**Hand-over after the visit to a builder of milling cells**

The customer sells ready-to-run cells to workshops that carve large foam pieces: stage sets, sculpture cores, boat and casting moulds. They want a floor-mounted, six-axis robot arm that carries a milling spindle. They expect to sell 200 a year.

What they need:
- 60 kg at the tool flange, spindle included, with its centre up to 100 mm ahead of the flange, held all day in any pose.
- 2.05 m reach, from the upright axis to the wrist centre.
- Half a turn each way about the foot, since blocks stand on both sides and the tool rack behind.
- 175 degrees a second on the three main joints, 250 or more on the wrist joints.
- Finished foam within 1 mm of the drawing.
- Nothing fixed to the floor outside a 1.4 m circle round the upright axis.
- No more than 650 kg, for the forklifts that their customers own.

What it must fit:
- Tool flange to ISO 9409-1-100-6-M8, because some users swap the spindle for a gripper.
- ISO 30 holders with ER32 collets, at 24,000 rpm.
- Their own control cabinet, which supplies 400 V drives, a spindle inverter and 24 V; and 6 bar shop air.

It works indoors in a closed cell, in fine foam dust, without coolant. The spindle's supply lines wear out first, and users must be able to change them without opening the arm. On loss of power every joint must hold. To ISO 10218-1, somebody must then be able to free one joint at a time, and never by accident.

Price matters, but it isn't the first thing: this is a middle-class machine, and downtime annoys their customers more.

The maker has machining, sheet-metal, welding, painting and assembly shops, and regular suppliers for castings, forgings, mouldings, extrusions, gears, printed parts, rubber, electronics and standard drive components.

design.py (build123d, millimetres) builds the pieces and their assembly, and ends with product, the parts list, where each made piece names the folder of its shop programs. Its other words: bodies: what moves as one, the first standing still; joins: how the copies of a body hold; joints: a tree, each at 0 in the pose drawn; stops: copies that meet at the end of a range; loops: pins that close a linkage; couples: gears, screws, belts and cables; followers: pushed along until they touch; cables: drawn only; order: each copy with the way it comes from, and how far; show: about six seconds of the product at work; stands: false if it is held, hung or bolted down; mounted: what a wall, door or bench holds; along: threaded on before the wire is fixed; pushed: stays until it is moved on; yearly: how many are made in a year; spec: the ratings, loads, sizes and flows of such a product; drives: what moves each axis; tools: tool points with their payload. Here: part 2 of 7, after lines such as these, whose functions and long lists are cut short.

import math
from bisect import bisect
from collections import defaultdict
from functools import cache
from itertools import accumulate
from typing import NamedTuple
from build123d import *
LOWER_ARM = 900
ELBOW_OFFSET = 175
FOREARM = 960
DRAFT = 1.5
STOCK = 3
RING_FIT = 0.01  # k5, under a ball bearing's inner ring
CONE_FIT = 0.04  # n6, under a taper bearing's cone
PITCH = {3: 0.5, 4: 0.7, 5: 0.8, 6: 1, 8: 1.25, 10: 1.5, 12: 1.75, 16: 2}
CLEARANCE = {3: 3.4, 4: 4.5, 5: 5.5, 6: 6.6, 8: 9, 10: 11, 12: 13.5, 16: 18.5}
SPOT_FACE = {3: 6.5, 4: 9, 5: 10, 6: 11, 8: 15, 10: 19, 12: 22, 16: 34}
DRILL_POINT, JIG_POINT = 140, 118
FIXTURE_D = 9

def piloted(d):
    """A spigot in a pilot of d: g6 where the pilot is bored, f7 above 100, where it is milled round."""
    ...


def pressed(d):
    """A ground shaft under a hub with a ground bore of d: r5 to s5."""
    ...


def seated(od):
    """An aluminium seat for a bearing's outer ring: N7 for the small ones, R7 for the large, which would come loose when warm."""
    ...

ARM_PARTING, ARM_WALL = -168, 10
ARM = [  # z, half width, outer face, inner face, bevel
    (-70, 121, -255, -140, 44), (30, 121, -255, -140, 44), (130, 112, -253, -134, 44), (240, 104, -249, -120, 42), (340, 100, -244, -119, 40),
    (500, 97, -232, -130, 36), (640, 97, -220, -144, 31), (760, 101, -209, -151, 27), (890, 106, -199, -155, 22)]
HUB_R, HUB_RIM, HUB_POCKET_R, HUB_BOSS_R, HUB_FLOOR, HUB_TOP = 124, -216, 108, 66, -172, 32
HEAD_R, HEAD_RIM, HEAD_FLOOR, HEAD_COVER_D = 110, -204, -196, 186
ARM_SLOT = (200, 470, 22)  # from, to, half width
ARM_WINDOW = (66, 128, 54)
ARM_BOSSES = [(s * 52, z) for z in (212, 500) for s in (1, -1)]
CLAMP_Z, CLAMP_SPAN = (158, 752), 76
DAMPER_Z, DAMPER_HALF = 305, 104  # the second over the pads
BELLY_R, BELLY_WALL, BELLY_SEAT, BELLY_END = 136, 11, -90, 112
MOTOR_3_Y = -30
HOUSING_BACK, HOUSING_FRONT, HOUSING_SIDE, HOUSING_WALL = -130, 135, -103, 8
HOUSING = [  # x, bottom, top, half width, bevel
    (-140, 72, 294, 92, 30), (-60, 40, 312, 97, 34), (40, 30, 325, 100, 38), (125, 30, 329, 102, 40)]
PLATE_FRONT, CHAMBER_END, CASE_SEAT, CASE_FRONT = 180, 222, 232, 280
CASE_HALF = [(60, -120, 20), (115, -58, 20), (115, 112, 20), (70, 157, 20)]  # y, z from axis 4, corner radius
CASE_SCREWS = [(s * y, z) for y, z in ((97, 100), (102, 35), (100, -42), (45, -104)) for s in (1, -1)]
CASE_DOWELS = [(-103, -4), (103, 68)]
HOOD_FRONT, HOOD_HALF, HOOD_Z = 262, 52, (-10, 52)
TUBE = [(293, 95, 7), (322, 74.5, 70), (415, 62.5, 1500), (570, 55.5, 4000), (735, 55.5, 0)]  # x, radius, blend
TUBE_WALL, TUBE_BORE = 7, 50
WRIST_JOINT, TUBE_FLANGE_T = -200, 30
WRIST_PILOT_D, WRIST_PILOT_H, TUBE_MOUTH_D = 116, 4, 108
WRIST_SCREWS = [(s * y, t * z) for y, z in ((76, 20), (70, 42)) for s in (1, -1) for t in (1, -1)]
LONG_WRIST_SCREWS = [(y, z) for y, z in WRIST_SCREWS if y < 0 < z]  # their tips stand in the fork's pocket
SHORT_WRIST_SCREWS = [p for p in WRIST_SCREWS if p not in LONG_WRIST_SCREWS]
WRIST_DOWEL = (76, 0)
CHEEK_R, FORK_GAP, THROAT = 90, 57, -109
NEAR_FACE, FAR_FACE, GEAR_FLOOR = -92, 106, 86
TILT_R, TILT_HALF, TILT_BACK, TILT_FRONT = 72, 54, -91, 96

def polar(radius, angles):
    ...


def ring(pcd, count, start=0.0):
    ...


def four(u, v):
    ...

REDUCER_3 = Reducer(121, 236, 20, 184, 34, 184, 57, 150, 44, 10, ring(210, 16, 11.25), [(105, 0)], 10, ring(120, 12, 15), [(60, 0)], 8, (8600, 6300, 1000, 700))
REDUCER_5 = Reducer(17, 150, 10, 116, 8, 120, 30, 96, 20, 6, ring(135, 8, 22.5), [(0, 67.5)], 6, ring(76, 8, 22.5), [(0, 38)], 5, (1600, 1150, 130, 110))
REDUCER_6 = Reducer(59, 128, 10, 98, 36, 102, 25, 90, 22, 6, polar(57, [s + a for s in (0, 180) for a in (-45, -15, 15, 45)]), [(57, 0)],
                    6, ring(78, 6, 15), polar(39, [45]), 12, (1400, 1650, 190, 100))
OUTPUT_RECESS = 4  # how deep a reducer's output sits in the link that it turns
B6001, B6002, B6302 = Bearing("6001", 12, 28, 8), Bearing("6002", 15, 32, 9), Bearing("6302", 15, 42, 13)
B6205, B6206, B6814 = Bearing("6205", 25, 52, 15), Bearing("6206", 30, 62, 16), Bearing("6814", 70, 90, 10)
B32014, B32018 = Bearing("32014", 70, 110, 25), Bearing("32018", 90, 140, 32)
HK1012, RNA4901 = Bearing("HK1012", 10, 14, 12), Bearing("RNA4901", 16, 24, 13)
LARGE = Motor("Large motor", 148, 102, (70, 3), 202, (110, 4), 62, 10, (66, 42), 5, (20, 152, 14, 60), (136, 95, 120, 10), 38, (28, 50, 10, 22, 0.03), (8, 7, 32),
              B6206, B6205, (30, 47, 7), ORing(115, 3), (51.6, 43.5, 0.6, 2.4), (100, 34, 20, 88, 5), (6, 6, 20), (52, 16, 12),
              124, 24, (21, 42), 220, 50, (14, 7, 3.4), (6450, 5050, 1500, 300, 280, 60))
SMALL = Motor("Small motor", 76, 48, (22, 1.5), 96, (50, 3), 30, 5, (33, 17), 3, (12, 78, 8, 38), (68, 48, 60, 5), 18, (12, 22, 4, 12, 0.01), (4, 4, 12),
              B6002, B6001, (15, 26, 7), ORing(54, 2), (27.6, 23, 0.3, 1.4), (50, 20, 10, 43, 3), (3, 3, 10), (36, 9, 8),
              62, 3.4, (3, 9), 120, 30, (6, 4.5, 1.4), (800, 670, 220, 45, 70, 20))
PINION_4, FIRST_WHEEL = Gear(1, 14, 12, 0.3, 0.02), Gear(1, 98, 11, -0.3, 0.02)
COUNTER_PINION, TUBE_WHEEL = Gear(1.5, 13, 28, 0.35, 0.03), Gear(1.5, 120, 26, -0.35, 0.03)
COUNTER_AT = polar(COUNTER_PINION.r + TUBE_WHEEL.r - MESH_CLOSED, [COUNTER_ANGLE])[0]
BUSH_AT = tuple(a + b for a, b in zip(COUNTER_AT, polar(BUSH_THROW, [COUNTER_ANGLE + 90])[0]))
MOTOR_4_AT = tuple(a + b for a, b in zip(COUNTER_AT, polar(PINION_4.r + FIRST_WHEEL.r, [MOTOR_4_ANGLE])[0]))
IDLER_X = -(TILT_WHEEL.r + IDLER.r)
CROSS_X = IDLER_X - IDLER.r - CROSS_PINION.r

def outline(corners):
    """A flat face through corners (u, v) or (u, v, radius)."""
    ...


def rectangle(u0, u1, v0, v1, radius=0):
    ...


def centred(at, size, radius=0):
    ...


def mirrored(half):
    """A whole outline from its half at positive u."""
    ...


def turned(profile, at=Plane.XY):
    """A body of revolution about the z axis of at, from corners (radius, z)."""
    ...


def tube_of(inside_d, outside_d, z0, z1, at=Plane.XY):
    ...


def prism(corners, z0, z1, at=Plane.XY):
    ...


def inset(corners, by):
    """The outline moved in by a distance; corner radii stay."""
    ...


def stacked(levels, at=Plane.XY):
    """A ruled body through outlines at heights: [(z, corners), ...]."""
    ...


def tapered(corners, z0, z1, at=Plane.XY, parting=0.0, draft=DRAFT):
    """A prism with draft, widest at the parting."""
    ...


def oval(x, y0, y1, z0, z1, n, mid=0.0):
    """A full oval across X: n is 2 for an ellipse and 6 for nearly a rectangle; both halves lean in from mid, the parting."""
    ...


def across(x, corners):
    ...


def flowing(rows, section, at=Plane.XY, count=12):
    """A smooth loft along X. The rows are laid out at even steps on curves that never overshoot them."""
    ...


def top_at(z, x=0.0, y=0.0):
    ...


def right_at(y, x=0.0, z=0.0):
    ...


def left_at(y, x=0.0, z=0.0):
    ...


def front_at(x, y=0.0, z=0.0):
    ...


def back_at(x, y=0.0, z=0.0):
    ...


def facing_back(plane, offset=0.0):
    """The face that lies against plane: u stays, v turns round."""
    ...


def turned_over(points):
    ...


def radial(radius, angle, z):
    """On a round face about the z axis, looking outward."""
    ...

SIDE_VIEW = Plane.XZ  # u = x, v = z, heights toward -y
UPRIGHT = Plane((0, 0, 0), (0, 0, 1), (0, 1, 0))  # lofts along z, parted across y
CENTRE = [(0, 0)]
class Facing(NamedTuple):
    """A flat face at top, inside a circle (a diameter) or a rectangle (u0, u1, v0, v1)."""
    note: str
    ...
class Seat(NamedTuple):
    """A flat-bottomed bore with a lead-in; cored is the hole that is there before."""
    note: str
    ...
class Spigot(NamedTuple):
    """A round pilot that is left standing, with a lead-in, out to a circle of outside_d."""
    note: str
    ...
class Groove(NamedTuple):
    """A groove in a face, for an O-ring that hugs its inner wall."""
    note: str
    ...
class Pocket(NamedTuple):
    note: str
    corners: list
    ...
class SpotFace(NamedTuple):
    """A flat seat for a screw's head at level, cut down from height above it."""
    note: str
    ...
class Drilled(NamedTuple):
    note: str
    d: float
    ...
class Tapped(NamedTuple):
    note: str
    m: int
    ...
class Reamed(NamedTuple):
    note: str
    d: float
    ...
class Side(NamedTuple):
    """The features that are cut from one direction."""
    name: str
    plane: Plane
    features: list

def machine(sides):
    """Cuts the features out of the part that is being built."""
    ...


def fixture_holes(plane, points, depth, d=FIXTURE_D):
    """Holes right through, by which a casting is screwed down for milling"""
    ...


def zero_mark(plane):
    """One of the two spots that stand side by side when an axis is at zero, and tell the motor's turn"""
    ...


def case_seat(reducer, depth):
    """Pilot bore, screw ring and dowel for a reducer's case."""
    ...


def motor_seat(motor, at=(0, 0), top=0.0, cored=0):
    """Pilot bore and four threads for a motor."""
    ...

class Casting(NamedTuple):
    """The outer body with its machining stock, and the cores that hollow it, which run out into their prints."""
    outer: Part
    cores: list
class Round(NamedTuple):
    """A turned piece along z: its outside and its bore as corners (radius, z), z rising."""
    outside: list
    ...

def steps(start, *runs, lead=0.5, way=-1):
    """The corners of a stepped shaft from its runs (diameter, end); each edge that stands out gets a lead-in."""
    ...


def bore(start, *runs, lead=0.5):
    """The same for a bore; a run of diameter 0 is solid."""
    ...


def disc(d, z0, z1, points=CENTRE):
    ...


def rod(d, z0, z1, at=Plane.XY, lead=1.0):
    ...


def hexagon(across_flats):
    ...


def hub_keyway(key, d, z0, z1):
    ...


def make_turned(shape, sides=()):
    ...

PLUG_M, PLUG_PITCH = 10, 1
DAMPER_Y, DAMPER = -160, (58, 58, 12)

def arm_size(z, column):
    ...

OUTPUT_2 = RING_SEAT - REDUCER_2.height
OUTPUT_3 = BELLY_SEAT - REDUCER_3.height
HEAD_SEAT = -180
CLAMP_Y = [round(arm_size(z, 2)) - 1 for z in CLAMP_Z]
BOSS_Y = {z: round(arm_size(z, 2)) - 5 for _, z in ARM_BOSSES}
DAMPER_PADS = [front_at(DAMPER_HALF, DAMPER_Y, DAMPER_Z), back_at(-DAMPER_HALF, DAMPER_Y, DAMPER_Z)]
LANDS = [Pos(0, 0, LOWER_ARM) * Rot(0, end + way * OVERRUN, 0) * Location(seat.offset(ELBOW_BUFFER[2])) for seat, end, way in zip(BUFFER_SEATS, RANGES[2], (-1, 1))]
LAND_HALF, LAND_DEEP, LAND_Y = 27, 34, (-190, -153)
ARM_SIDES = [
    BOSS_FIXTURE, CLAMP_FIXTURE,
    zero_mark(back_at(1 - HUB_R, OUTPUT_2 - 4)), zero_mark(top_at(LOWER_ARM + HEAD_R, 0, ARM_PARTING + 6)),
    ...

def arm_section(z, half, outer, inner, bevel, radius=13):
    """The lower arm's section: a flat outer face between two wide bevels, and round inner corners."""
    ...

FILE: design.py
@cache
def lower_arm_casting():
    hub, head = left_at(0), left_at(0, 0, LOWER_ARM)
    hub_face, head_face, floor = OUTPUT_2 + OUTPUT_RECESS + STOCK, OUTPUT_3 + OUTPUT_RECESS + STOCK, HUB_FLOOR - STOCK
    with BuildPart() as outer:
        add(flowing(ARM, arm_section, UPRIGHT, 16))
        below_the_beam = stacked([(-y, rectangle(-140, 140, -100, HUB_TOP + 0.04 * abs(y - floor))) for y in (-130, floor, -270)], SIDE_VIEW)
        add(below_the_beam - turned([(0, -280), (HUB_BOSS_R - 3, -280), (HUB_BOSS_R + 1, floor), (HUB_BOSS_R + 1, -120), (0, -120)], hub), mode=Mode.SUBTRACT)
        add(turned([(0, hub_face), (HUB_R - 1, hub_face), (HUB_R, ARM_PARTING), (HUB_R - 1.5, HUB_RIM, 4), (HUB_POCKET_R + 2, HUB_RIM, 4), (HUB_POCKET_R, floor, 4), (0, floor)], hub))
        add(turned([(0, head_face), (88, head_face), (90, -153), (HEAD_R - 0.5, -153, 4), (HEAD_R, ARM_PARTING), (HEAD_R - 1.2, HEAD_RIM, 4), (HEAD_R - 10, HEAD_RIM, 2),
                    (HEAD_R - 12, HEAD_FLOOR - 2), (0, HEAD_FLOOR - 2)], head))
        add(turned([(0, -220), (78, -220), (76, HEAD_SEAT - STOCK, 4), (0, HEAD_SEAT - STOCK)], head), mode=Mode.SUBTRACT)
        bosses = [(x, z, BOSS_Y[z], 13) for x, z in ARM_BOSSES] + [(s * CLAMP_SPAN / 2, z, y - 2, 11) for z, y in zip(CLAMP_Z, CLAMP_Y) for s in (1, -1)]
        add([turned([(0, y), (r, y, 2), (r + 3, y + 18), (0, y + 18)], left_at(0, x, z)) for x, z, y, r in bosses])
        add(tapered(centred((0, DAMPER_Z), (2 * DAMPER_HALF + 7, DAMPER[0] + 4), 3), -DAMPER_Y - DAMPER[1] / 2, -DAMPER_Y + DAMPER[1] / 2, SIDE_VIEW, -ARM_PARTING))
        for land in LANDS:  # left as cast
            corners = [(land * Pos(0, v, deep)).position for v, deep in ((-LAND_HALF, 0), (LAND_HALF, 0), (LAND_HALF + 12, LAND_DEEP), (-LAND_HALF - 12, LAND_DEEP))]
            add(tapered([(p.X, p.Z, 4) for p in corners], -LAND_Y[1], -LAND_Y[0], SIDE_VIEW, -ARM_PARTING))
    wall = ARM_WALL
    with BuildPart() as core:
        rows = [(z, arm_size(z, 1) - wall, arm_size(z, 2) + wall, arm_size(z, 3) - wall, arm_size(z, 4) - 5) for z in (HUB_TOP + 14, 130, 240, 340, 500, 640, 735)]
        add(flowing(rows, lambda *row: arm_section(*row, radius=4), UPRIGHT, 14))
        add(turned([(0, -245), (HUB_BOSS_R - 13, -245, 5), (HUB_BOSS_R - 11, -170), (0, -170)], hub))
        add(prism(rectangle(-44, 44, 0, HUB_TOP + 18), 170, 243, SIDE_VIEW))
        add(tube_of(0, 2 * HUB_R + 4, floor, -100, hub), mode=Mode.SUBTRACT)
        add([turned([(0, y), (r + 3, y), (r + 1, y + 24, 5), (0, y + 24)], left_at(0, x, z)) for x, z, y, r in bosses if z < 700], mode=Mode.SUBTRACT)
        add([turned([(0, -22), (13, -22, 4), (16, 0), (0, 0)], pad) for pad in DAMPER_PADS], mode=Mode.SUBTRACT)
        for z0, z1, half in (ARM_SLOT, ARM_WINDOW):
            add(tapered(rectangle(-half, half, z0, z1, 18), 200, 285, SIDE_VIEW, 200))
        add(turned([(0, -175), (30, -175), (28, -105), (0, -105)], left_at(0, 0, 680)))  # core hole
    return Casting(outer.part, [core.part])


def make_lower_arm():
    with BuildPart() as arm:
        add(lower_arm_casting().outer)
        add(lower_arm_casting().cores, mode=Mode.SUBTRACT)
        machine(ARM_SIDES)
    return arm.part


# ======================================================================== Arm housing
SEAT_3 = right_at(BELLY_SEAT)
CASE_OUTLINE = mirrored(CASE_HALF)
CUP_SCREWS = ring(254, 6, 30)
REAR_COVER = mirrored([(90, 80, 12), (90, 262, 12), (60, 291, 12)])
REAR_SCREWS = [(s * y, z) for y, z in ((78, 96), (80, 180), (62, 272)) for s in (1, -1)]
HOOD_SCREWS = [(s * (HOOD_HALF + 8), z) for z in (2, 40) for s in (1, -1)]
HOOD_MID = sum(HOOD_Z) / 2
BOX_SCREWS, MAST_SCREWS = [(z, -84) for z in (210, 268)], [(205, 22), (270, 22), (270, -22)]
SIDE_HOLES, BELLY_HOLES = [(160, 90), (205, 85), (250, 85), (160, -70), (160, 0)], [(70, -60), (20, -60)]
SIDE_FIXTURE = fixture_holes(right_at(-110), SIDE_HOLES, 220)
BRACKET_Y, RIB_Y = -118, -142  # the box bracket's boss stands above the gear case's flange; the rib ends inside the lower arm's plane
RIB_FIXTURE = fixture_holes(front_at(HOUSING_FRONT + 5), [(RIB_Y + 12, z) for z in (116, 134, 152)], 40)
BELLY_FIXTURE = fixture_holes(front_at(HOUSING_FRONT + 5), BELLY_HOLES, 280)
FLOOR_FIXTURE = fixture_holes(right_at(BELLY_SEAT - STOCK), polar(112, (90, 135, 180, 225, 270)), 72)  # push rods go through them to ease the reducer out
HOUSING_SIDES = [
    SIDE_FIXTURE, RIB_FIXTURE, BELLY_FIXTURE, FLOOR_FIXTURE,
    Side("right", SEAT_3, [
        Facing("reducer face", REDUCER_3.flange_d + 8, stock=20, hole_d=160),
        *case_seat(REDUCER_3, 20),
        Pocket("mast pad", rectangle(180, 300, -47, 55, 10), 5, BELLY_SEAT - HOUSING_SIDE + 5),
        Tapped("mast", 8, MAST_SCREWS, 19, BELLY_SEAT - HOUSING_SIDE),
        Pocket("bracket pad", rectangle(180, 300, -118, -48, 10), 5, BELLY_SEAT - BRACKET_Y + 5),
        Tapped("box bracket", 8, BOX_SCREWS, 19, BELLY_SEAT - BRACKET_Y)]),
    Side("left", left_at(BELLY_END), [
        Facing("cup face", 2 * BELLY_R + 8, stock=6, hole_d=230),
        Seat("motor face", 205, 5, top=MOTOR_3_Y - BELLY_END + 5, cored=56, lead=0, fit=False),
        *motor_seat(LARGE, top=MOTOR_3_Y - BELLY_END, cored=56),
        Tapped("motor cup", 5, CUP_SCREWS, 10)]),
    Side("front", front_at(HOUSING_FRONT, 0, ELBOW_OFFSET), [
        Facing("gear case face", (-122, 122, -ELBOW_OFFSET - 20, 165)),
        Seat("harness way", 44, 32, [(0, HOOD_MID - ELBOW_OFFSET)], fit=False),
        Tapped("gear case screws", 10, CASE_SCREWS, 26),
        Reamed("gear case dowels", 8, CASE_DOWELS, 12),
        Tapped("hood", 5, [(y, z - ELBOW_OFFSET) for y, z in HOOD_SCREWS], 10)]),
    Side("back", back_at(HOUSING_BACK), [
        Facing("cover face", (-122, 122, -302, -62)),
        Tapped("rear cover", 5, turned_over(REAR_SCREWS), 10)])]


def housing_section(x, bottom, top, half, bevel, right=None):
    right, fall = right or -half, math.tan(math.radians(DRAFT + 0.5))
    return across(x, [(right, bottom + 3, 14), (0, bottom), (half, bottom + 3, 14), (half, top - bevel - 2, 20), (half - bevel, top - fall * (half - bevel), 20),
                      (0, top), (right + bevel, top + fall * (right + bevel), 20), (right, top - bevel - 2, 20)])


@cache
def arm_housing_casting():
    belly, flange_back = left_at(0), HOUSING_FRONT - 28
    flange = [(0, ELBOW_OFFSET - 124), *[(y, z + ELBOW_OFFSET, r) for y, z, r in CASE_HALF[:3]], (70, ELBOW_OFFSET + 155.5, 20), (0, ELBOW_OFFSET + 157)]
    flange = flange + [(-c[0], *c[1:]) for c in reversed(flange[1:-1])]
    with BuildPart() as outer:
        add(flowing(HOUSING, housing_section, count=6))
        add(prism(flange, flange_back - 2, HOUSING_FRONT + 9, Plane.YZ) & tapered(rectangle(flange_back - 2, 200, 0, 400), -130, 130, SIDE_VIEW, draft=1.1))
        add(tapered(rectangle(90, 150, HOOD_Z[0] - 4, 90, 4), -HOOD_HALF - 18, HOOD_HALF + 18, SIDE_VIEW))
        add(tapered(rectangle(HOUSING_BACK - 5, HOUSING_FRONT + 5, -200, 400), -130, 130, SIDE_VIEW, draft=1.1), mode=Mode.INTERSECT)
        add(turned([(0, BELLY_SEAT - STOCK), (BELLY_R - 2.5, BELLY_SEAT - STOCK), (BELLY_R, 0), (BELLY_R - 2.5, BELLY_END + STOCK), (0, BELLY_END + STOCK)], belly))
        add(tapered(rectangle(-45, 41, 188, 286, 12), 80, -HOUSING_SIDE + STOCK, SIDE_VIEW, draft=4))
        add(tapered(rectangle(54, 112, 188, 286, 12), 80, -BRACKET_Y + STOCK, SIDE_VIEW, draft=4))
        add(stacked([(0, rectangle(106, 138, 56, 172, 5)), (100, rectangle(108, 135.5, 66, 168, 5)), (-RIB_Y, rectangle(111, 134, 100, 165, 5))], SIDE_VIEW))  # rib, with a sloping underside
        pilot, floor = REDUCER_3.pilot_d / 2 - STOCK, BELLY_SEAT + REDUCER_3.pilot_h + 5
        add(turned([(0, -120), (REDUCER_3.flange_d / 2 + 1, -120), (REDUCER_3.flange_d / 2, BELLY_SEAT - STOCK - 0.5), (pilot, BELLY_SEAT - STOCK - 0.5), (pilot - 1, floor, 3), (0, floor)], belly), mode=Mode.SUBTRACT)
    wall = HOUSING_WALL
    with BuildPart() as core:
        rows = [(x, bottom + 14, top - wall, half - wall, bevel - 4, HOUSING_SIDE + 16) for x, bottom, top, half, bevel in
                [(HOUSING_BACK + 14, 64, 299, 93, 31), *HOUSING[1:3], (flange_back, 30, 328, 101, 40)]]
        add(flowing(rows, housing_section, count=6))
        add(tube_of(0, 2 * BELLY_R - 6, -120, MOTOR_3_Y + STOCK, belly), mode=Mode.SUBTRACT)
        inside, rim = BELLY_R - BELLY_WALL, 121.5
        add(turned([(0, -125), (30, -125), (32, MOTOR_3_Y + STOCK), (inside - 1, MOTOR_3_Y + STOCK, 6), (inside - 1, BELLY_END - 26), (rim, BELLY_END - 16), (rim - 1.5, BELLY_END + 40), (0, BELLY_END + 40)], belly))
        mouth = mirrored([(62, ELBOW_OFFSET - 72, 12), (84, ELBOW_OFFSET - 45, 12), (84, ELBOW_OFFSET + 122, 8), (62, ELBOW_OFFSET + 145, 8)])
        add(prism(mouth, 60, HOUSING_FRONT + 20, Plane.YZ))
        add(prism(inset(REAR_COVER, 20), HOUSING_BACK - 20, HOUSING_BACK + 40, Plane.YZ))
    return Casting(outer.part, [core.part])


def make_arm_housing():
    with BuildPart() as housing:
        add(arm_housing_casting().outer)
        add(arm_housing_casting().cores, mode=Mode.SUBTRACT)
        machine(HOUSING_SIDES)
    return housing.part


# ======================================================================== Gear case of axis 4, drawn along z from the elbow
FRONT_BEARING_X, REAR_BEARING_X, CUP_SHARE = 230, 150, 0.75
FRONT_SEAL, REAR_SEAL = (110, 150, 12), (85, B32014.od, 12)
PLATE_SCREWS = [(-78, -76), (86, 124)]
COUNTER_FLOAT = 0.3
NEEDLE_SEAT_D = HK1012.od - 0.03  # R6, for a drawn cup in aluminium
BUSH_D, BUSH_CUP, BUSH_STEM_D, BUSH_LONG, BUSH_LOCK = 48, 20, 14, 44, 26.5  # the last two from its mouth: its end, and its set screw
BUSH_DEEP, LOCK_LONG = B6302.width + 1 + COUNTER_FLOAT, 10
CASE_PLUGS = FILL_AT, CASE_DRAIN_AT = (52, 112), (0, -106)  # the drain lies in a notch outside the tube's flange, so that a straight key reaches it


def bush_lock(x):
    """The way down to a bush's stem, and the thread of the set screw that locks it."""
    deep = CASE_HALF[-1][1] - BUSH_AT[1] - BUSH_STEM_D / 2
    return Side("bush lock", left_at(CASE_HALF[-1][1], BUSH_AT[0], x), [Drilled("key way", FIXTURE_D, CENTRE, deep - 14), Tapped("set screw", 8, CENTRE, 18, 14 - deep)])


CASE_FIXTURE = fixture_holes(top_at(CASE_FRONT + STOCK), CASE_PLUGS, 66)
CASE_SIDES = [
    CASE_FIXTURE,
    Side("back", facing_back(Plane.XY, PLATE_FRONT), [
        Facing("joint face", (-120, 120, -162, 125), stock=5),
        Seat("bush boss", BUSH_D + 8, 4, turned_over([BUSH_AT]), PLATE_FRONT - CHAMBER_END + 4, lead=0, fit=False),
        Seat("eccentric bush H7", BUSH_D, BUSH_CUP, turned_over([BUSH_AT]), PLATE_FRONT - CHAMBER_END, lead=1),
        Seat("needle bearing boss", HK1012.od + 10, 4, turned_over([MOTOR_4_AT]), PLATE_FRONT - CHAMBER_END + 4, lead=0, fit=False),
        Seat("needle bearing R6", NEEDLE_SEAT_D, HK1012.width + 1, turned_over([MOTOR_4_AT]), PLATE_FRONT - CHAMBER_END, lead=0.5),
        Drilled("gear case screws", CLEARANCE[10], turned_over(CASE_SCREWS), CASE_SEAT - PLATE_FRONT + 5),
        Reamed("dowels", 8, turned_over(CASE_DOWELS), 12),
        Tapped("bearing plate", 6, turned_over(PLATE_SCREWS), 14)]),
    Side("front", top_at(CASE_FRONT), [
        Facing("nose face", (-110, 110, -110, 145), stock=5),
        Seat("lip seal H8", FRONT_SEAL[1], FRONT_SEAL[2], cored=120, lead=1),
        Seat("taper bearing R7", seated(B32018.od), CASE_FRONT - FRONT_SEAL[2] - FRONT_BEARING_X, top=-FRONT_SEAL[2], cored=120, lead=1),
        Drilled("bush's stem", BUSH_STEM_D + 0.5, [BUSH_AT], CASE_FRONT - CHAMBER_END - BUSH_CUP + 1),
        SpotFace("screw heads and drain plug", SPOT_FACE[10], [*CASE_SCREWS, CASE_DRAIN_AT], CASE_SEAT - CASE_FRONT, 8),
        Tapped("fill plug", PLUG_M, [FILL_AT], 12, fine=PLUG_PITCH),
        Tapped("drain plug", PLUG_M, [CASE_DRAIN_AT], 15, CASE_SEAT - CASE_FRONT, PLUG_PITCH)]),
    bush_lock(CHAMBER_END + BUSH_LOCK), zero_mark(top_at(CASE_FRONT, 0, TUBE[0][1] + 6))]


@cache
def gear_case_casting():
    back, front = PLATE_FRONT - STOCK, CASE_FRONT + STOCK
    nose = mirrored([(46, -101, 20), (101, -46, 20), (101, 92, 20), (56, 136, 20)])
    with BuildPart() as outer:
        add(stacked([(back, CASE_OUTLINE), (255, inset(CASE_OUTLINE, 2)), (front, nose)]))
        add(turned([(0, back), (106, back), (104, 260), (98, front), (0, front)]))
        for u, v in [*CASE_SCREWS, CASE_DRAIN_AT]:  # a notch for each head
            way = 0 if u > 60 else 180 if u < -60 else -90
            add(Pos(u, v) * Rot(0, 0, way) * tapered(rectangle(-11, 50, -11, 11, 10), CASE_SEAT + 2, front + 1, parting=CASE_SEAT, draft=-2), mode=Mode.SUBTRACT)
    with BuildPart() as core:
        add(prism(mirrored([(68, 60, 8), (68, 118, 14), (48, 138, 14)]), back - 20, CASE_FRONT - 15))
        add([*disc(B32018.od + 26, 0, front), *disc(BUSH_D + 16, 0, front, [BUSH_AT]), *disc(HK1012.od + 18, 0, front, [MOTOR_4_AT]),
             prism(rectangle(-80, BUSH_AT[0] + 12, 50, 150), 0, front)], mode=Mode.SUBTRACT)
        for (u, v), r, floor in ((CENTRE[0], TUBE_WHEEL.tip + 4, CHAMBER_END + 0.5), (COUNTER_AT, FIRST_WHEEL.tip + 4, CHAMBER_END - 1.5), (MOTOR_4_AT, 24, CHAMBER_END - 1.5)):
            add(turned([(0, back - 20), (r, back - 20), (r, floor, 2), (0, floor)], top_at(0, u, v)))
        add(prism(rectangle(-13, 13, CASE_DRAIN_AT[1] - 6.5, -70, 7), back - 20, CHAMBER_END - 1.5))  # the sump
        add(disc(130, back, front + 30))
    return Casting(outer.part, [core.part])


def make_gear_case():
    with BuildPart() as case:
        add(gear_case_casting().outer)
        add(gear_case_casting().cores, mode=Mode.SUBTRACT)
        machine(CASE_SIDES)
    return case.part


# ======================================================================== Forearm tube, drawn along z from the elbow
TUBE_END, TUBE_FACE = 126, FOREARM + WRIST_JOINT
TUBE_THREAD = (B32014.bore, 2, 146)  # diameter, pitch, end
WHEEL_SEAT_D, WHEEL_SHOULDER = 80, 228
FRONT_SHOULDER, ROOT_FACE = FRONT_BEARING_X + B32018.width, CASE_FRONT + 4
TUBE_KEY = (12, 8, 28)
TUBE_JOURNALS = [  # radius, z
    (34, TUBE_END), (35, TUBE_END + 1), (35, TUBE_THREAD[2] + 2), ((B32014.bore + CONE_FIT) / 2, TUBE_THREAD[2] + 2.5), ((B32014.bore + CONE_FIT) / 2, 182),
    (WHEEL_SEAT_D / 2 - 1, 182), (pressed(WHEEL_SEAT_D) / 2, 184), (pressed(WHEEL_SEAT_D) / 2, WHEEL_SHOULDER),
    (B32018.bore / 2 - 1, WHEEL_SHOULDER), ((B32018.bore + CONE_FIT) / 2, WHEEL_SHOULDER + 2), ((B32018.bore + CONE_FIT) / 2, FRONT_SHOULDER),
    (FRONT_SEAL[0] / 2 - 1, FRONT_SHOULDER), (FRONT_SEAL[0] / 2, FRONT_SHOULDER + 2), (FRONT_SEAL[0] / 2, ROOT_FACE), (TUBE[0][1] + 3, ROOT_FACE)]
TUBE_FLANGE_BACK = TUBE_FACE - TUBE_FLANGE_T


def keyway(key, radius, z):
    """The side of a shaft along z in which a parallel key lies, toward +x."""
    width, height, length = key
    return Side("keyway", Plane((radius, 0, z), (0, 0, 1), (1, 0, 0)), [Pocket("keyway", rectangle(-length / 2, length / 2, -width / 2, width / 2, width / 2), 0.6 * height)])

TUBE_SIDES = [
    Side("wrist face", top_at(TUBE_FACE), [
        Facing("pilot face", (-100, 100, -75, 75), WRIST_PILOT_H - 0.5),
        Spigot("wrist pilot", piloted(WRIST_PILOT_D), WRIST_PILOT_H - 0.5, 240, WRIST_PILOT_H - 0.5),
        Seat("mouth", TUBE_MOUTH_D, 24, top=WRIST_PILOT_H - 0.5, cored=92, lead=0.5, fit=False),
        Drilled("wrist screws", CLEARANCE[8], WRIST_SCREWS, TUBE_FLANGE_T + 1),
        Reamed("wrist dowel", 8, [WRIST_DOWEL], TUBE_FLANGE_T + 1)]),
    keyway(TUBE_KEY, pressed(WHEEL_SEAT_D) / 2, WHEEL_SHOULDER - 16), zero_mark(radial(TUBE[0][1], 90, ROOT_FACE + 3))]


@cache
def forearm_casting():
    with BuildPart() as outer:
        add(turned([(0, TUBE_END - 4), (38, TUBE_END - 3), (39, 176), (44, 180), (44, 222), (49, 226), (49, FRONT_SHOULDER - 4), (59, FRONT_SHOULDER - 3), (59, ROOT_FACE - 4),
                    (TUBE[0][1], ROOT_FACE - 2.5), *[(r, x, blend) for x, r, blend in TUBE], (0, TUBE[-1][0])]))
        flange = Pos(0, 0, TUBE_FLANGE_BACK - 6) * Rot(0, -90, 0) * Rot(-90, 0, 0) * Face(oval(0, -93, 93, -66, 66, 5))
        add(extrude(flange, TUBE_FLANGE_T + 18, (0, 0, 1), mode=Mode.PRIVATE) & tapered(rectangle(-120, 120, TUBE_FLANGE_BACK - 4, TUBE_FACE + 8), -80, 80, SIDE_VIEW, draft=1.2))
    inside = [(r - TUBE_WALL, x, blend) for x, r, blend in TUBE[2:-1]]
    core = turned([(0, 70), (TUBE_BORE / 2, 72), (TUBE_BORE / 2, WHEEL_SHOULDER, 8), (33, 238, 8), (33, 264, 8), (43, 274, 8), (44, 298, 6), (69, 303, 8),
                   *inside, (inside[-1][0], TUBE_FACE + 70), (0, TUBE_FACE + 72)])
    return Casting(outer.part, [core])


def make_forearm_tube():
    with BuildPart() as tube:
        add(forearm_casting().outer)
        add(forearm_casting().cores, mode=Mode.SUBTRACT)
        add(turned([(0, TUBE_END - 9), (0, TUBE_END), *TUBE_JOURNALS, (TUBE_JOURNALS[-1][0], TUBE_END - 9)]), mode=Mode.SUBTRACT)
        add(tube_of(2 * TUBE[-1][1] + 4, 250, TUBE_FLANGE_BACK - 8, TUBE_FLANGE_BACK), mode=Mode.SUBTRACT)
        machine(TUBE_SIDES)
    return tube.part


# ======================================================================== Wrist fork, about the wrist centre
TILT_RECESS = 2
SEAT_5 = right_at(TILT_HALF - TILT_RECESS + REDUCER_5.height)
FLANGE_5 = SEAT_5.origin.Y - REDUCER_5.flange_t
MOTOR_5_X = WRIST_JOINT + WRIST_PILOT_H
GEAR_COVER_SCREWS = polar(83, range(0, 181, 45)) + [(s * z, x) for z, x in ((62, -85), (50, -168)) for s in (1, -1)]
RETAINER_SCREWS = [(u, v + CROSS_X) for u, v in ring(B6205.od + 10, 3, 30)]
OIL_WAYS, OIL_WAY_D = polar(B6205.od / 2 + 6, (-25, -155)), 6  # past the cross shaft's bearings, from the spur gears to the bevel gears
CABLE_COVER_D, CABLE_COVER_SCREWS = 156, ring(140, 3, 90)
TRUNNION_SEAT, IDLER_PIN_D = -60, 12
CHEEK_HOLES, CHEEK_HOLE_D = polar(50.5, (0, 45, 90, 135, 180, 225, 315)), 5.5
CHEEK_FIXTURE = fixture_holes(left_at(-FORK_GAP + 2), CHEEK_HOLES, 22, CHEEK_HOLE_D)
FORK_SIDES = [
    CHEEK_FIXTURE,
    Side("oil ways", left_at(GEAR_FLOOR, CROSS_X), [Drilled("oil ways", OIL_WAY_D, OIL_WAYS, 54)]), zero_mark(top_at(CHEEK_R, 0, -FORK_GAP - 6)),
    Side("gear side", left_at(FAR_FACE), [
        Facing("cover face", (-CHEEK_R - 5, CHEEK_R + 5, WRIST_JOINT - 10, CHEEK_R + 5)),
        Seat("reducer flange", REDUCER_5.flange_d + 2, FAR_FACE - FLANGE_5, cored=108, lead=0, fit=False),
        Seat("reducer pilot H7", REDUCER_5.body_d, FLANGE_5 - FORK_GAP + 2, top=FLANGE_5 - FAR_FACE, cored=108),
        Tapped("reducer screws", 6, REDUCER_5.case_screws, 17, FLANGE_5 - FAR_FACE),
        Reamed("reducer dowel", 5, turned_over(REDUCER_5.case_dowel), 7.5, FLANGE_5 - FAR_FACE),
        Seat("bearing boss", 76, FAR_FACE - GEAR_FLOOR, [(0, CROSS_X)], cored=40, lead=0, fit=False),
        Seat("cross shaft bearings H7", B6205.od, 2 * B6205.width, [(0, CROSS_X)], GEAR_FLOOR - FAR_FACE, 40),
        Seat("bevel wheel way", 49, 24, [(0, CROSS_X)], GEAR_FLOOR - FAR_FACE - 2 * B6205.width, 40, 0, False),
        Tapped("bearing retainers", 4, RETAINER_SCREWS, 10, GEAR_FLOOR - FAR_FACE),
        SpotFace("idler boss", 22, [(0, IDLER_X)], GEAR_FLOOR - FAR_FACE),
        Reamed("idler pin", IDLER_PIN_D, [(0, IDLER_X)], 18, GEAR_FLOOR - FAR_FACE),
        Tapped("gear cover", 5, GEAR_COVER_SCREWS, 13)]),
    Side("cable side", right_at(NEAR_FACE), [
        Facing("cover face", CABLE_COVER_D + 12, hole_d=116),
        Seat("cover pilot", 128, 4, cored=116, lead=0.5),
        Seat("bearing boss", 104, 4, top=NEAR_FACE - TRUNNION_SEAT + B6814.width + 4, cored=76, lead=0, fit=False),
        Seat("trunnion bearing H7, floating", B6814.od, B6814.width + 0.5, top=NEAR_FACE - TRUNNION_SEAT + B6814.width, cored=76),
        Tapped("cable cover", 4, CABLE_COVER_SCREWS, 10),
        Drilled("gauging spot", 6, [(-37, 99)], 6, 5)]),
    Side("root", back_at(WRIST_JOINT), [
        Facing("joint face", (-102, 116, -78, 78)),
        Seat("tube pilot H7", WRIST_PILOT_D, WRIST_PILOT_H, cored=40),
        Seat("motor pilot H7", SMALL.pilot[0], 20, top=-WRIST_PILOT_H, cored=40),
        motor_seat(SMALL, top=-WRIST_PILOT_H)[1],
        Tapped("wrist screws", 8, turned_over(SHORT_WRIST_SCREWS), 22),
        Reamed("wrist dowel", 8, turned_over([WRIST_DOWEL]), 12)]),
    Side("long screws", back_at(WRIST_JOINT), [
        Drilled("shanks", CLEARANCE[8], turned_over(LONG_WRIST_SCREWS), 14, tip=JIG_POINT),
        Tapped("long wrist screws", 8, turned_over(LONG_WRIST_SCREWS), 22, -14)])]
CHEEK_BACK, RIM_NOTCH, RIM_NOTCH_Y = -192, (75, 33), (-70, 72)  # a notch in the rim of each cheek: x and z of its corner
FAR_CHEEK = [(CHEEK_BACK, -67, 16), (-100, -72, 150), *[(*p, CHEEK_R) for p in polar(CHEEK_R / math.cos(math.radians(25)), (-100, -50, 0, 50, 100))], (-100, 72, 150), (CHEEK_BACK, 67, 16)]


@cache
def wrist_fork_casting():
    axis_5 = left_at(0)
    root = [(-210, -93, 95, -66, 66, 5), (-180, -94, 97, -67, 67, 5), (-150, -92, 97, -58, 58, 4.5), (-100, -88, 97, -42, 42, 4)]
    near_arm = [(-184, -95, -40, -60, 60, 4), (-110, -96, -40, -66, 66, 5), (-10, -93, -40, -74, 74, 5)]
    plan = [(WRIST_JOINT - 5, NEAR_FACE - 5), (100, NEAR_FACE - 5), (100, -FORK_GAP), (THROAT, -FORK_GAP, 5), (THROAT, FORK_GAP, 5), (100, FORK_GAP),
            (100, FAR_FACE + 5), (WRIST_JOINT - 5, FAR_FACE + 5)]
    with BuildPart() as outer:
        add(flowing(root, oval, count=8))
        add(flowing(near_arm, oval, count=5) & tapered(rectangle(-220, 20, -110, -FORK_GAP + 6), -90, 90))
        add(turned([(0, -50), (CHEEK_R, -50), (CHEEK_R, -76, 25), (CABLE_COVER_D / 2, NEAR_FACE - 8), (0, NEAR_FACE - 8)], axis_5))
        add(prism([(x - 3 * (x == CHEEK_BACK), *rest) for x, *rest in FAR_CHEEK], -FAR_FACE - 8, -FORK_GAP + 8, SIDE_VIEW) & tapered(rectangle(CHEEK_BACK - 1.8, 120, FORK_GAP - 6, 130), -100, 100))
        add(tapered(plan, -100, 100, draft=1.3), mode=Mode.INTERSECT)
        add(tapered(rectangle(-169, -120, -120, -62, 4), 4, 80, draft=-3), mode=Mode.SUBTRACT)  # pocket behind the wrist screws
        add([tapered(centred((RIM_NOTCH[0] + 12, y), (24, 13), 3), RIM_NOTCH[1], 70, draft=-3) for y in RIM_NOTCH_Y], mode=Mode.SUBTRACT)
    with BuildPart() as cheeks:
        add(turned([(0, FAR_FACE + 36), (72, FAR_FACE + 34), (72, FLANGE_5 + STOCK, 3), (57, FLANGE_5 + STOCK), (57, FORK_GAP + 4), (40, -FORK_GAP - 4), (40, TRUNNION_SEAT - 13),
                    (61, TRUNNION_SEAT - 13, 3), (61, NEAR_FACE - 34), (0, NEAR_FACE - 36)], axis_5))
        add(prism([(-30, -56), (-30, 56), (CROSS_X - 30, 28, 27), (CROSS_X - 30, -28, 27)], -FAR_FACE - 20, -GEAR_FLOOR - 2, SIDE_VIEW))
        add(tube_of(0, 42, 20, GEAR_FLOOR + 5, left_at(0, CROSS_X)))
        add(tapered(rectangle(-182, -120, -28, 36, 12), -32, 32))
        add(turned([(0, -240), (22, -239), (22, -175), (0, -175)], front_at(0)))
        way = [(-212, -55, -37, -10, 10), (-186, -58, -38, -14, 8), (-160, -74, -48, -28, -4), (-125, -87, -64, -38, -12), (-40, -88, -68, -38, -12)]
        add(flowing(way, lambda x, y0, y1, z0, z1: oval(x, y0, y1, z0, z1, 2.5, (z0 + z1) / 2), count=10))
    return Casting(outer.part, [cheeks.part])


def make_wrist_fork():
    with BuildPart() as fork:
        add(wrist_fork_casting().outer)
        add(wrist_fork_casting().cores, mode=Mode.SUBTRACT)
        machine(FORK_SIDES)
    return fork.part


# ======================================================================== Tilt housing, about the wrist centre
SEAT_6 = Plane((TILT_FRONT, 0, 0), (0, 0, 1), (1, 0, 0))
TRUNNION_BORE, TRUNNION_SCREWS = 34, ring(53, 4, 45)
TILT_COVER_SCREWS = four(39, 39)
TILT_SIDES = [
    zero_mark(top_at(TILT_R, 0, 6 - TILT_HALF)),
    Side("top", top_at(TILT_R), [Tapped("calibration tool", 5, [(8, 24)], 10)]),
    Side("gear side", left_at(TILT_HALF), [
        Facing("side face", (-TILT_R - 5, TILT_R + 5, TILT_BACK - 10, TILT_FRONT + 10)),
        Seat("output pilot H7", REDUCER_5.out_d, TILT_RECESS, lead=0.5),
        Tapped("output screws", 6, REDUCER_5.out_screws, 14, -TILT_RECESS),
        Reamed("output dowel", 5, turned_over(REDUCER_5.out_dowel), 6, -TILT_RECESS)]),
    Side("cable side", right_at(-TILT_HALF), [
        Facing("side face", (-TILT_R - 5, TILT_R + 5, -TILT_FRONT - 10, -TILT_BACK + 10)),
        Seat("trunnion pilot H7", B6814.bore, TILT_RECESS, lead=0.5),
        Seat("cable way", TRUNNION_BORE, 13, top=-TILT_RECESS, lead=0.5, fit=False),
        Tapped("trunnion screws", 5, TRUNNION_SCREWS, 13, -TILT_RECESS)]),
    Side("front", SEAT_6, [
        Facing("reducer face", (-75, 75, -62, 62)),
        Seat("reducer pilot H7", REDUCER_6.pilot_d, REDUCER_6.pilot_h + 14, cored=76),
        *case_seat(REDUCER_6, 13)[1:]]),
    Side("back", back_at(TILT_BACK), [
        Facing("cover face", (-60, 60, -58, 58)),
        Tapped("tilt cover", 4, TILT_COVER_SCREWS, 10)])]


@cache
def tilt_housing_casting():
    body = [(TILT_BACK - 8, -59, 59, -50, 50, 5), (-40, -59, 59, -52, 52, 5), (40, -59, 59, -58, 58, 4), (TILT_FRONT + 8, -59, 59, -68, 68, 3)]
    with BuildPart() as outer:
        add(flowing(body, oval, count=6))
        add(turned(rectangle(0, TILT_R, -60, 60), left_at(0)))
        add(tapered(rectangle(TILT_BACK - 4, TILT_FRONT + 4, -TILT_HALF - 4, TILT_HALF + 4), -80, 80, draft=1.3), mode=Mode.INTERSECT)
    with BuildPart() as core:
        add(prism(rectangle(-40.5, 40.5, -40.5, 40.5, 21), TILT_BACK - 20, TILT_FRONT + 20, Plane.YZ))
        add(prism(rectangle(-49, -30, -12, 12, 5), TILT_BACK - 20, 5, Plane.YZ))  # cable way beside the motor
    return Casting(outer.part, [core.part])


def make_tilt_housing():
    with BuildPart() as housing:
        add(tilt_housing_casting().outer)
        add(tilt_housing_casting().cores, mode=Mode.SUBTRACT)
        machine(TILT_SIDES)
    return housing.part


# ======================================================================== Standard parts
LOCK_WASHER_T = 0.6


def make_cap_screw(m, length):
    """ISO 4762."""
    head, socket = {3: (5.5, 2.5), 4: (7, 3), 5: (8.5, 4), 6: (10, 5), 8: (13, 6), 10: (16, 8), 12: (18, 10)}[m]
    tip = min(0.6, 0.12 * m)
    with BuildPart() as screw:
        add(turned([(0, -length), (m / 2 - tip, -length), (m / 2, tip - length), (m / 2, 0), (head / 2, 0), (head / 2, 0.9 * m), (head / 2 - 0.09 * m, m), (0, m)]))
        add(prism(hexagon(socket), 0.45 * m, m), mode=Mode.SUBTRACT)
    return screw.part


def make_button_screw(m, length):
    """ISO 7380."""
    head, socket = {3: (5.7, 2), 4: (7.6, 2.5), 5: (9.5, 3), 6: (10.5, 4), 8: (14, 5)}[m]
    tip, high = min(0.6, 0.12 * m), 0.55 * m
    with BuildPart() as screw:
        add(turned([(0, -length), (m / 2 - tip, -length), (m / 2, tip - length), (m / 2, 0), (head / 2, 0), (head / 2, 0.15 * high), (0.45 * head, 0.4 * high), (0.2 * head, high), (0, high)]))
        add(prism(hexagon(socket), 0.4 * high, high), mode=Mode.SUBTRACT)
    return screw.part


def make_set_screw(m, length):
    """ISO 4026."""
    with BuildPart() as screw:
        add(turned([(0, -length), (0.38 * m, -length), (m / 2, 0.12 * m - length), (m / 2, 0), (0, 0)]))
        add(prism(hexagon(m / 2), -0.4 * length, 0), mode=Mode.SUBTRACT)
    return screw.part


def make_nut(m, across_flats, height):
    with BuildPart() as nut:
        extrude(outline(hexagon(across_flats)), height)
        add(disc(m, 0, height), mode=Mode.SUBTRACT)
    return nut.part


def make_lock_washer():
    """DIN 6797 A for M5, pressed flat."""
    with BuildPart() as washer:
        add(tube_of(5.3, 10, 0, LOCK_WASHER_T))
        with PolarLocations(5, 8):
            Box(2.6, 1.6, 2 * LOCK_WASHER_T, mode=Mode.SUBTRACT)
    return washer.part


def make_dowel(d, length):
    """ISO 2338."""
    return make_turned(Round(steps(0, (d, length), lead=d / 10)))


DIAMOND_FIT, DIAMOND_UNDER, DIAMOND_LAND = 0.02, 0.06, 1.5  # the shank is p6, for a reamed hole


def make_diamond_pin(d, length):
    """A dowel whose head is ground under size and relieved to two lands: it locates along y, and gives along x, toward the joint's other fit"""
    shank = length / 2 - 1.5
    with BuildPart() as pin:
        revolve(Round(steps(0, (d + DIAMOND_FIT, shank), (d - DIAMOND_UNDER, length), lead=d / 10)).section(), Axis.Z)
        with BuildSketch(top_at(shank)):
            Circle(d)
            add(outline(mirrored([(DIAMOND_LAND / 2, -d / 2), (d / 3, 0), (DIAMOND_LAND / 2, d / 2)])), mode=Mode.SUBTRACT)
        extrude(amount=length - shank, mode=Mode.SUBTRACT)
    return pin.part


def make_key(key):
    """DIN 6885 form A, lying on z = 0."""
    width, height, length = key
    with BuildPart() as piece:
        with BuildSketch():
            SlotOverall(length, width)
        extrude(amount=height)
    return piece.part


def ring_split(bearing):
    return bearing.bore + 0.32 * (bearing.od - bearing.bore)


def ball_row(bearing, play=0.0):
    return Pos(0, 0, bearing.width / 2) * Solid.make_torus((bearing.od + bearing.bore) / 4, 0.14 * (bearing.od - bearing.bore) + play)


def make_inner_ring(bearing):
    with BuildPart() as piece:
        add(tube_of(bearing.bore, ring_split(bearing), 0, bearing.width))
        add(ball_row(bearing, 0.04), mode=Mode.SUBTRACT)
    return piece.part


def make_outer_ring(bearing):
    """With its balls and seals."""
    rim, w = bearing.od + bearing.bore - ring_split(bearing), bearing.width
    with BuildPart() as piece:
        revolve(Round(steps(0, (bearing.od, w), lead=0), bore(0, (rim, 0.3), (ring_split(bearing) + 0.08, w - 0.3), (rim, w), lead=0)).section(), Axis.Z)
        add(ball_row(bearing))
    return piece.part


def make_needle_bearing(bearing):
    """A drawn cup or an outer ring, with its needles."""
    return make_turned(Round(steps(0, (bearing.od, bearing.width)), bore(0, (bearing.bore + 0.02, bearing.width))))


def raceway(bearing):
    """The cup's cone, from its back face."""
    depth = (bearing.od - bearing.bore) / 2
    return [(bearing.od / 2 - 0.4 * depth, 0), (bearing.od / 2 - 0.14 * depth, CUP_SHARE * bearing.width)]


def make_taper_cup(bearing):
    return make_turned(Round(steps(0, (bearing.od, CUP_SHARE * bearing.width), lead=1), raceway(bearing)))


def make_taper_cone(bearing):
    """With its rollers and cage."""
    (r0, _), (r1, z1), rib = *raceway(bearing), ring_split(bearing) / 2
    outside = [(rib - 3, 0), (rib - 3, 1), (r0 - 0.05 + (r1 - r0) / z1, 1), (r1 - 0.05, z1), (rib + 2, z1 + 3), (rib + 2, bearing.width)]
    return make_turned(Round(outside, bore(0, (bearing.bore, bearing.width), lead=1)))


def make_lip_seal(size):
    """DIN 3760 form A; the lip looks to +z."""
    r, deep, w = size[0] / 2, (size[1] - size[0]) / 2, size[2]
    case = [(0.93, 0), (1, 0.1), (1, 0.9), (0.93, 1), (0.76, 1), (0.72, 0.28)]
    lip = [(0.3, 0.28), (0.27, 0.5), (0.36, 0.8), (0.3, 0.95), (0.23, 0.95), (0, 0.72), (0.2, 0.28), (0.22, 0)]
    with BuildPart() as seal:
        revolve(Plane.XZ * outline([(r + a * deep, b * w) for a, b in case] + [(r + a * w, b * w) for a, b in lip]), Axis.Z)
    return seal.part


def make_o_ring(seal):
    """ISO 3601, about its middle plane."""
    with BuildPart() as piece:
        Torus((seal.bore + seal.cord) / 2, seal.cord / 2)
    return piece.part


def make_wave_washer(size):
    """Three waves, at its fitted height."""
    outside, inside, thickness, high = size
    wave = (high - thickness) / 2
    edges = [Edge.make_spline([(u, v, wave + wave * math.cos(3 * math.atan2(v, u))) for u, v in ring(d, 36)], periodic=True) for d in (inside, outside)]
    with BuildPart() as washer:
        extrude(Face.make_surface_from_curves(*edges), thickness, (0, 0, 1))
    return washer.part


BLANK_LONG = 6


def make_blanking_plug(d):
    """Pushed into a fixture hole or a spare hole of d."""
    return make_turned(Round([(d / 2 - 0.4, -BLANK_LONG), (d / 2 + 0.3, 2 - BLANK_LONG), (d / 2 + 0.3, 0)]))


def make_oil_plug():
    """DIN 908."""
    with BuildPart() as plug:
        revolve(Round(steps(-8, (PLUG_M, 0), (14, 3))).section(), Axis.Z)
        add(prism(hexagon(5), -2, 3), mode=Mode.SUBTRACT)
    return plug.part


# ======================================================================== Servo motors, in two sizes
class Connector(NamedTuple):
    """A keyed socket on z = 0 and its plug, whose cable leaves along +z, or along +x if it has a reach; the nut that screws onto the barrel is drawn as part of the plug"""
    socket: str
    plug: str
    m: float
    pitch: float
    thread: float  # length
    flats: float
    collar: float
    barrel_d: float
    barrel: float
    plug_d: float
    plug_h: float
    outlet_d: float = 0
    reach: float = 0

    def outlet(self, ahead=0):
        return (self.reach + ahead, 0, self.plug_h - self.outlet_d / 2 - 0.5) if self.reach else (0, 0, self.plug_h + ahead)


# Power and resolver have a connector each
LARGE_POWER = Connector("Large motor socket", "Large motor plug", 20, 1.5, 9, 25, 3, 23, 16, 28, 32, 22, 52)
SMALL_POWER = Connector("Small motor socket", "Small motor plug", 10, 1, 5, 17, 3, 15, 14, 19, 46)
RESOLVER = Connector("Resolver socket", "Resolver plug", 10, 1, 5, 13, 2, 12, 11, 15, 44)
ANGLED_RESOLVER = RESOLVER._replace(plug="Angled resolver plug", plug_h=32, outlet_d=14, reach=32)
LEAD_OUTLET = Connector("Lead outlet", "", 10, 1, 5, 13, 2, 0, 0, 14, 13, 10, 9)  # motor 6 has no room for plugs: its leads run on to sockets behind motor 5
CONNECTORS = {LARGE.name: (LARGE_POWER, ANGLED_RESOLVER), SMALL.name: (SMALL_POWER, RESOLVER)}
SMALL_SOCKET_R, LARGE_SOCKET_SPAN, SOCKET_BRACKET_SCREWS = 24, 26, [(34.5, s * 7) for s in (1, -1)]
BRAKE_PILOT, RESOLVER_PILOT, CAP_FLOOR = 1.2, 2, 0.8
TIE_WAY = {3: 3.6, 5: 6}  # the tie screws' holes in the housing are left as extruded
COVER_SIDE, COVER_SIDE_SCREWS = right_at(-LARGE.square / 2, 0, LARGE.ends[2] - 24), [(0, s * 41) for s in (1, -1)]  # two screws shut the threads for a cable holder


def motor_outline(motor, panels=False):
    """A cross with a notch for each mounting screw; the housing has a sunk panel along each side."""
    half, flat, (width, depth) = motor.square / 2, motor.flat / 2, motor.panel
    panel = [(half, -width / 2, 0.5), (half - depth, depth - width / 2, 0.5), (half - depth, width / 2 - depth, 0.5), (half, width / 2, 0.5)] * panels
    side = [(half, -flat, 2), *panel, (half, flat, 2), (flat, flat, 8.5 if motor is LARGE else 5.5)]
    return [(u * c - v * s, u * s + v * c, r) for c, s in ((1, 0), (0, 1), (-1, 0), (0, -1)) for u, v, r in side]


def flange_outline(motor):
    half = motor.square / 2
    cut = round(motor.corner_d / math.sqrt(2) - half - 1, 1)
    return mirrored([(cut, -half, 3), (half, -cut, 3), (half, cut, 3), (cut, half, 3)])


def lead_hole(motor):
    """Where the winding's lead passes the rear shield, and the size of that hole."""
    r = (motor.brake[0] + motor.cavity_d) / 4 - 0.5
    return (0, r), round((motor.cavity_d - motor.brake[0]) / 2 * 0.7)


def spigot(note, d, height, motor, **sizes):
    return Spigot(note, piloted(d), height, 1.45 * motor.square, **sizes)


def brake_bore(motor):
    """Centres the brake on the rear shield, and the resolver on the brake."""
    return 0.48 * motor.brake[0]


def front_shield_sides(motor):
    high, thick = motor.pilot[1], motor.lengths[0]
    return [Side("inner face", facing_back(top_at(motor.bearings[1])), [
                spigot("housing pilot", motor.stator[0], high, motor),
                Seat("bearing N7", seated(motor.front.od), motor.front.width),
                Seat("shaft way", motor.seal[1] - 4, thick + high - motor.front.width, top=-motor.front.width, lead=0, fit=False),
                Drilled("mounting screws", CLEARANCE[motor.mount_m], four(motor.mount, motor.mount), thick + 0.5, -high),
                Tapped("tie screws", motor.tie_m, four(*motor.tie), thick + 2 * PITCH[motor.tie_m], -high)]),
            Side("mounting face", top_at(high), [
                spigot("pilot", motor.pilot[0], high, motor),
                Groove("O-ring groove", motor.o_ring, -high),
                Seat("lip seal H8", motor.seal[1], motor.seal[2], cored=motor.seal[1] - 4)])]


def rear_shield_sides(motor):
    high, thick, m, ((u, v), lead_d) = motor.pilot[1], motor.bearings[0] - motor.brake_face, motor.brake[4], lead_hole(motor)
    seat = motor.rear.width + motor.wave[3]
    return [Side("inner face", top_at(motor.bearings[0]), [
                spigot("housing pilot", motor.stator[0], high, motor),
                Seat("bearing H7, floating", motor.rear.od, seat),
                Seat("shaft way", motor.rear.od - 10, thick + BRAKE_PILOT - seat + 0.5, top=-seat, lead=0, fit=False),
                Drilled("tie screws", CLEARANCE[motor.tie_m], four(*motor.tie), thick, -high),
                Drilled("winding lead", lead_d, [(u, v)], thick + 0.5)]),
            Side("brake face", facing_back(top_at(motor.brake_face - BRAKE_PILOT)), [
                spigot("brake pilot", brake_bore(motor), BRAKE_PILOT, motor, lead=0.3),
                spigot("cover pilot", motor.cavity_d, high / 2, motor, top=-BRAKE_PILOT),
                Tapped("brake screws", m, ring(motor.brake[3], 3, 60), thick + 2 * PITCH[m], -BRAKE_PILOT)])]


def cavity_floor(motor):
    return motor.resolver_face - motor.resolver[1] - 2


def tie_head(motor):
    return -round(motor.tie_length + 0.3 * motor.lengths[0])


def socket_planes(motor):
    """For power, and for the resolver."""
    if motor is LARGE:
        return [left_at(motor.square / 2, x, motor.ends[3] + 26) for x in (0, -LARGE_SOCKET_SPAN)]
    return [Plane((0, s * SMALL_SOCKET_R, motor.ends[3]), (-1, 0, 0), (0, 0, -1)) for s in (1, -1)]


def socket_wall(motor, plane):
    if motor is LARGE:
        return math.ceil(motor.square / 2 - math.sqrt((motor.cavity_d / 2) ** 2 - (abs(plane.origin.X) + 5) ** 2))
    return cavity_floor(motor) - motor.ends[3]


def motor_cover_sides(motor):
    return [Side("open side", top_at(motor.ends[2]), [
                Seat("room for brake and resolver", motor.cavity_d, motor.ends[2] - cavity_floor(motor)),
                Drilled("tie screws", CLEARANCE[motor.tie_m], four(*motor.tie), motor.ends[2] - tie_head(motor) + 1)]),
            Side("back", facing_back(top_at(motor.ends[3])), [
                SpotFace("tie screw heads", SPOT_FACE[motor.tie_m], four(*motor.tie), motor.ends[3] - tie_head(motor), tie_head(motor) - motor.ends[3]),
                *[Tapped("socket bracket", 3, SOCKET_BRACKET_SCREWS, 7)] * (motor is SMALL)]),
            *[Side("socket side" if motor is LARGE else "back", plane, [Tapped("socket", c.m, CENTRE, socket_wall(motor, plane) + 2 * c.pitch, fine=c.pitch)])
              for c, plane in zip(CONNECTORS[motor.name], socket_planes(motor))],
            *[Side("spare threads", COVER_SIDE, [Tapped("spare threads", 4, COVER_SIDE_SCREWS, 12)])] * (motor is LARGE)]


def cover_bevel(motor):
    return 1.5 if motor is LARGE else 0.8


def motor_shaft(motor):
    (rear, front), (_, stack_front), end = motor.bearings, motor.stack, motor.resolver_face - motor.resolver[1]
    return Round(steps(end, (pressed(motor.resolver[2]), motor.resolver_face), (pressed(motor.brake[2]), rear - motor.rear.width - 1), (motor.rear.bore + RING_FIT, rear),
                       (math.floor(ring_split(motor.rear) - 1), rear + 2), (pressed(motor.rotor_bore), stack_front), (motor.rotor_bore + 2, front),
                       (motor.front.bore + RING_FIT, motor.pilot[1] + 2), (motor.nose_d, motor.shaft[1])))


def motor_shaft_sides(motor):
    return [*(keyway(*key) for key in motor.keys), Side("nose", top_at(motor.shaft[1]), [Tapped("centre thread", motor.shaft[2], CENTRE, motor.shaft[3])])]


def make_front_shield(motor):
    with BuildPart() as shield:
        extrude(top_at(motor.bearings[1]) * outline(flange_outline(motor)), motor.pilot[1] - motor.bearings[1])
        machine(front_shield_sides(motor))
    return shield.part


def make_motor_housing(motor):
    front, rear = motor.ends[:2]
    with BuildPart() as housing:
        extrude(top_at(rear) * outline(motor_outline(motor, True)), front - rear)
        add(disc(TIE_WAY[motor.tie_m], rear, front, four(*motor.tie)), mode=Mode.SUBTRACT)
        revolve(Round(bore(rear, (motor.stator[0], front))).section(), Axis.Z, mode=Mode.SUBTRACT)
    return housing.part


def make_rear_shield(motor):
    with BuildPart() as shield:
        extrude(top_at(motor.brake_face - BRAKE_PILOT) * outline(motor_outline(motor)), motor.bearings[0] - motor.brake_face + BRAKE_PILOT)
        machine(rear_shield_sides(motor))
    return shield.part


def make_motor_cover(motor):
    with BuildPart() as cover:
        extrude(top_at(motor.ends[3]) * outline(motor_outline(motor)), motor.lengths[3])
        chamfer(cover.faces().sort_by(Axis.Z)[0].edges(), cover_bevel(motor))
        machine(motor_cover_sides(motor))
    return cover.part


def make_motor_shaft(motor):
    return make_turned(motor_shaft(motor), motor_shaft_sides(motor))


def make_stator(motor):
    """Twelve wound teeth, with 0.05 of play for the bond."""
    (outside, inside, _, winding), (z0, z1) = motor.stator, motor.stack
    with BuildPart() as stator:
        add(tube_of(inside, outside - 0.05, z0, z1))
        add(turned(rectangle(0.53 * inside, 0.46 * outside, z0 - winding, z1 + winding, 0.4 * winding)))
        with Locations((0, 0, (z0 + z1) / 2)), PolarLocations(inside / 2, 12):
            Box(0.05 * inside, 0.04 * inside, z1 - z0, mode=Mode.SUBTRACT)
    return stator.part


def make_winding_cap(motor):
    """Insulates an end winding from housing and shield, and sets the stator's place between the shields."""
    (outside, inside, *_), long, (at, lead_d) = motor.stator, motor.stack[0] - motor.bearings[0], lead_hole(motor)
    with BuildPart() as cap:
        revolve(Round(steps(0, (outside - 0.1, long), lead=0.3), bore(0, (inside + 2, CAP_FLOOR), (0.93 * outside, long), lead=0)).section(), Axis.Z)
        add(disc(lead_d, 0, CAP_FLOOR, [at]), mode=Mode.SUBTRACT)
    return cap.part


def make_rotor(motor):
    """Ten magnets on a laminated hub."""
    d, (z0, z1) = motor.stator[1] - 1.2, motor.stack
    with BuildPart() as rotor:
        revolve(Round(steps(z0, (d, z1), lead=0), bore(z0, (motor.rotor_bore, z1))).section(), Axis.Z)
        with Locations((0, 0, (z0 + z1) / 2)), PolarLocations(d / 2, 10):
            Box(0.08 * d, 0.04 * d, z1 - z0, mode=Mode.SUBTRACT)
    return rotor.part


def make_brake(motor):
    """Flange, armature and magnet round the slot for the disc."""
    (d, length, _, circle, m), face = motor.brake, motor.brake_face
    inside = bore(face - length, (brake_bore(motor), face - 0.25 * length), (0.77 * d, face - 0.1 * length), (brake_bore(motor), face), lead=0)
    with BuildPart() as brake:
        revolve(Round(steps(face - length, (d, face)), inside).section(), Axis.Z)
        add(disc(CLEARANCE[m], face - length, face, ring(circle, 3, 60)), mode=Mode.SUBTRACT)
    return brake.part


def make_brake_disc(motor):
    (d, length, hole, *_), face = motor.brake, motor.brake_face
    back, front = face - motor.brake_key[2] - 5, face - BRAKE_PILOT - 0.4
    outside = steps(back, (0.44 * d, face - 0.25 * length + 0.1), (0.75 * d, face - 0.1 * length - 0.1), (0.44 * d, front), lead=0.2)
    with BuildPart() as hub:
        revolve(Round(outside, bore(back, (hole, front))).section(), Axis.Z)
        add(hub_keyway(motor.brake_key, hole, back, face), mode=Mode.SUBTRACT)
    return hub.part


RESOLVER_FLANGE = 2


def make_resolver_stator(motor):
    (d, length, _), face = motor.resolver, motor.resolver_face
    with BuildPart() as stator:
        outside = steps(face - length, (d, face - RESOLVER_FLANGE), (motor.brake[0], face), (piloted(brake_bore(motor)), face + RESOLVER_PILOT), lead=0.3)
        revolve(Round(outside, bore(face - length, (0.6 * d, face + RESOLVER_PILOT), lead=0.3)).section(), Axis.Z)
        add(disc(CLEARANCE[motor.brake[4]], face - RESOLVER_FLANGE, face, ring(motor.brake[3], 3, 60)), mode=Mode.SUBTRACT)
    return stator.part


def make_resolver_rotor(motor):
    (d, length, hole), face = motor.resolver, motor.resolver_face
    return make_turned(Round(steps(face - length, (0.6 * d - 0.6, face)), bore(face - length, (hole, face))))


def make_socket(c):
    with BuildPart() as socket:
        revolve(Round(steps(-c.thread, (c.m, 0), (c.barrel_d, c.barrel))).section(), Axis.Z)
        extrude(outline(hexagon(c.flats)), c.collar)
        add(disc(c.barrel_d - 3.5, c.collar, c.barrel), mode=Mode.SUBTRACT)
        add(prism(rectangle(c.barrel_d / 2 - 3, c.barrel_d / 2 - 1, -0.8, 0.8), c.collar, c.barrel))
    return socket.part


def make_plug(c):
    with BuildPart() as plug:
        revolve(Round(steps(c.collar, (c.plug_d, c.plug_h), lead=1)).section(), Axis.Z)
        if c.reach:
            add(rod(c.outlet_d, 0, c.reach, front_at(0, 0, c.outlet()[2])))
        add([tube_of(c.barrel_d - 3.7, c.barrel_d, 0, c.barrel + 0.5), prism(rectangle(c.barrel_d / 2 - 3.1, c.barrel_d / 2 - 1, -0.9, 0.9), 0, c.barrel + 0.5)], mode=Mode.SUBTRACT)
    return plug.part
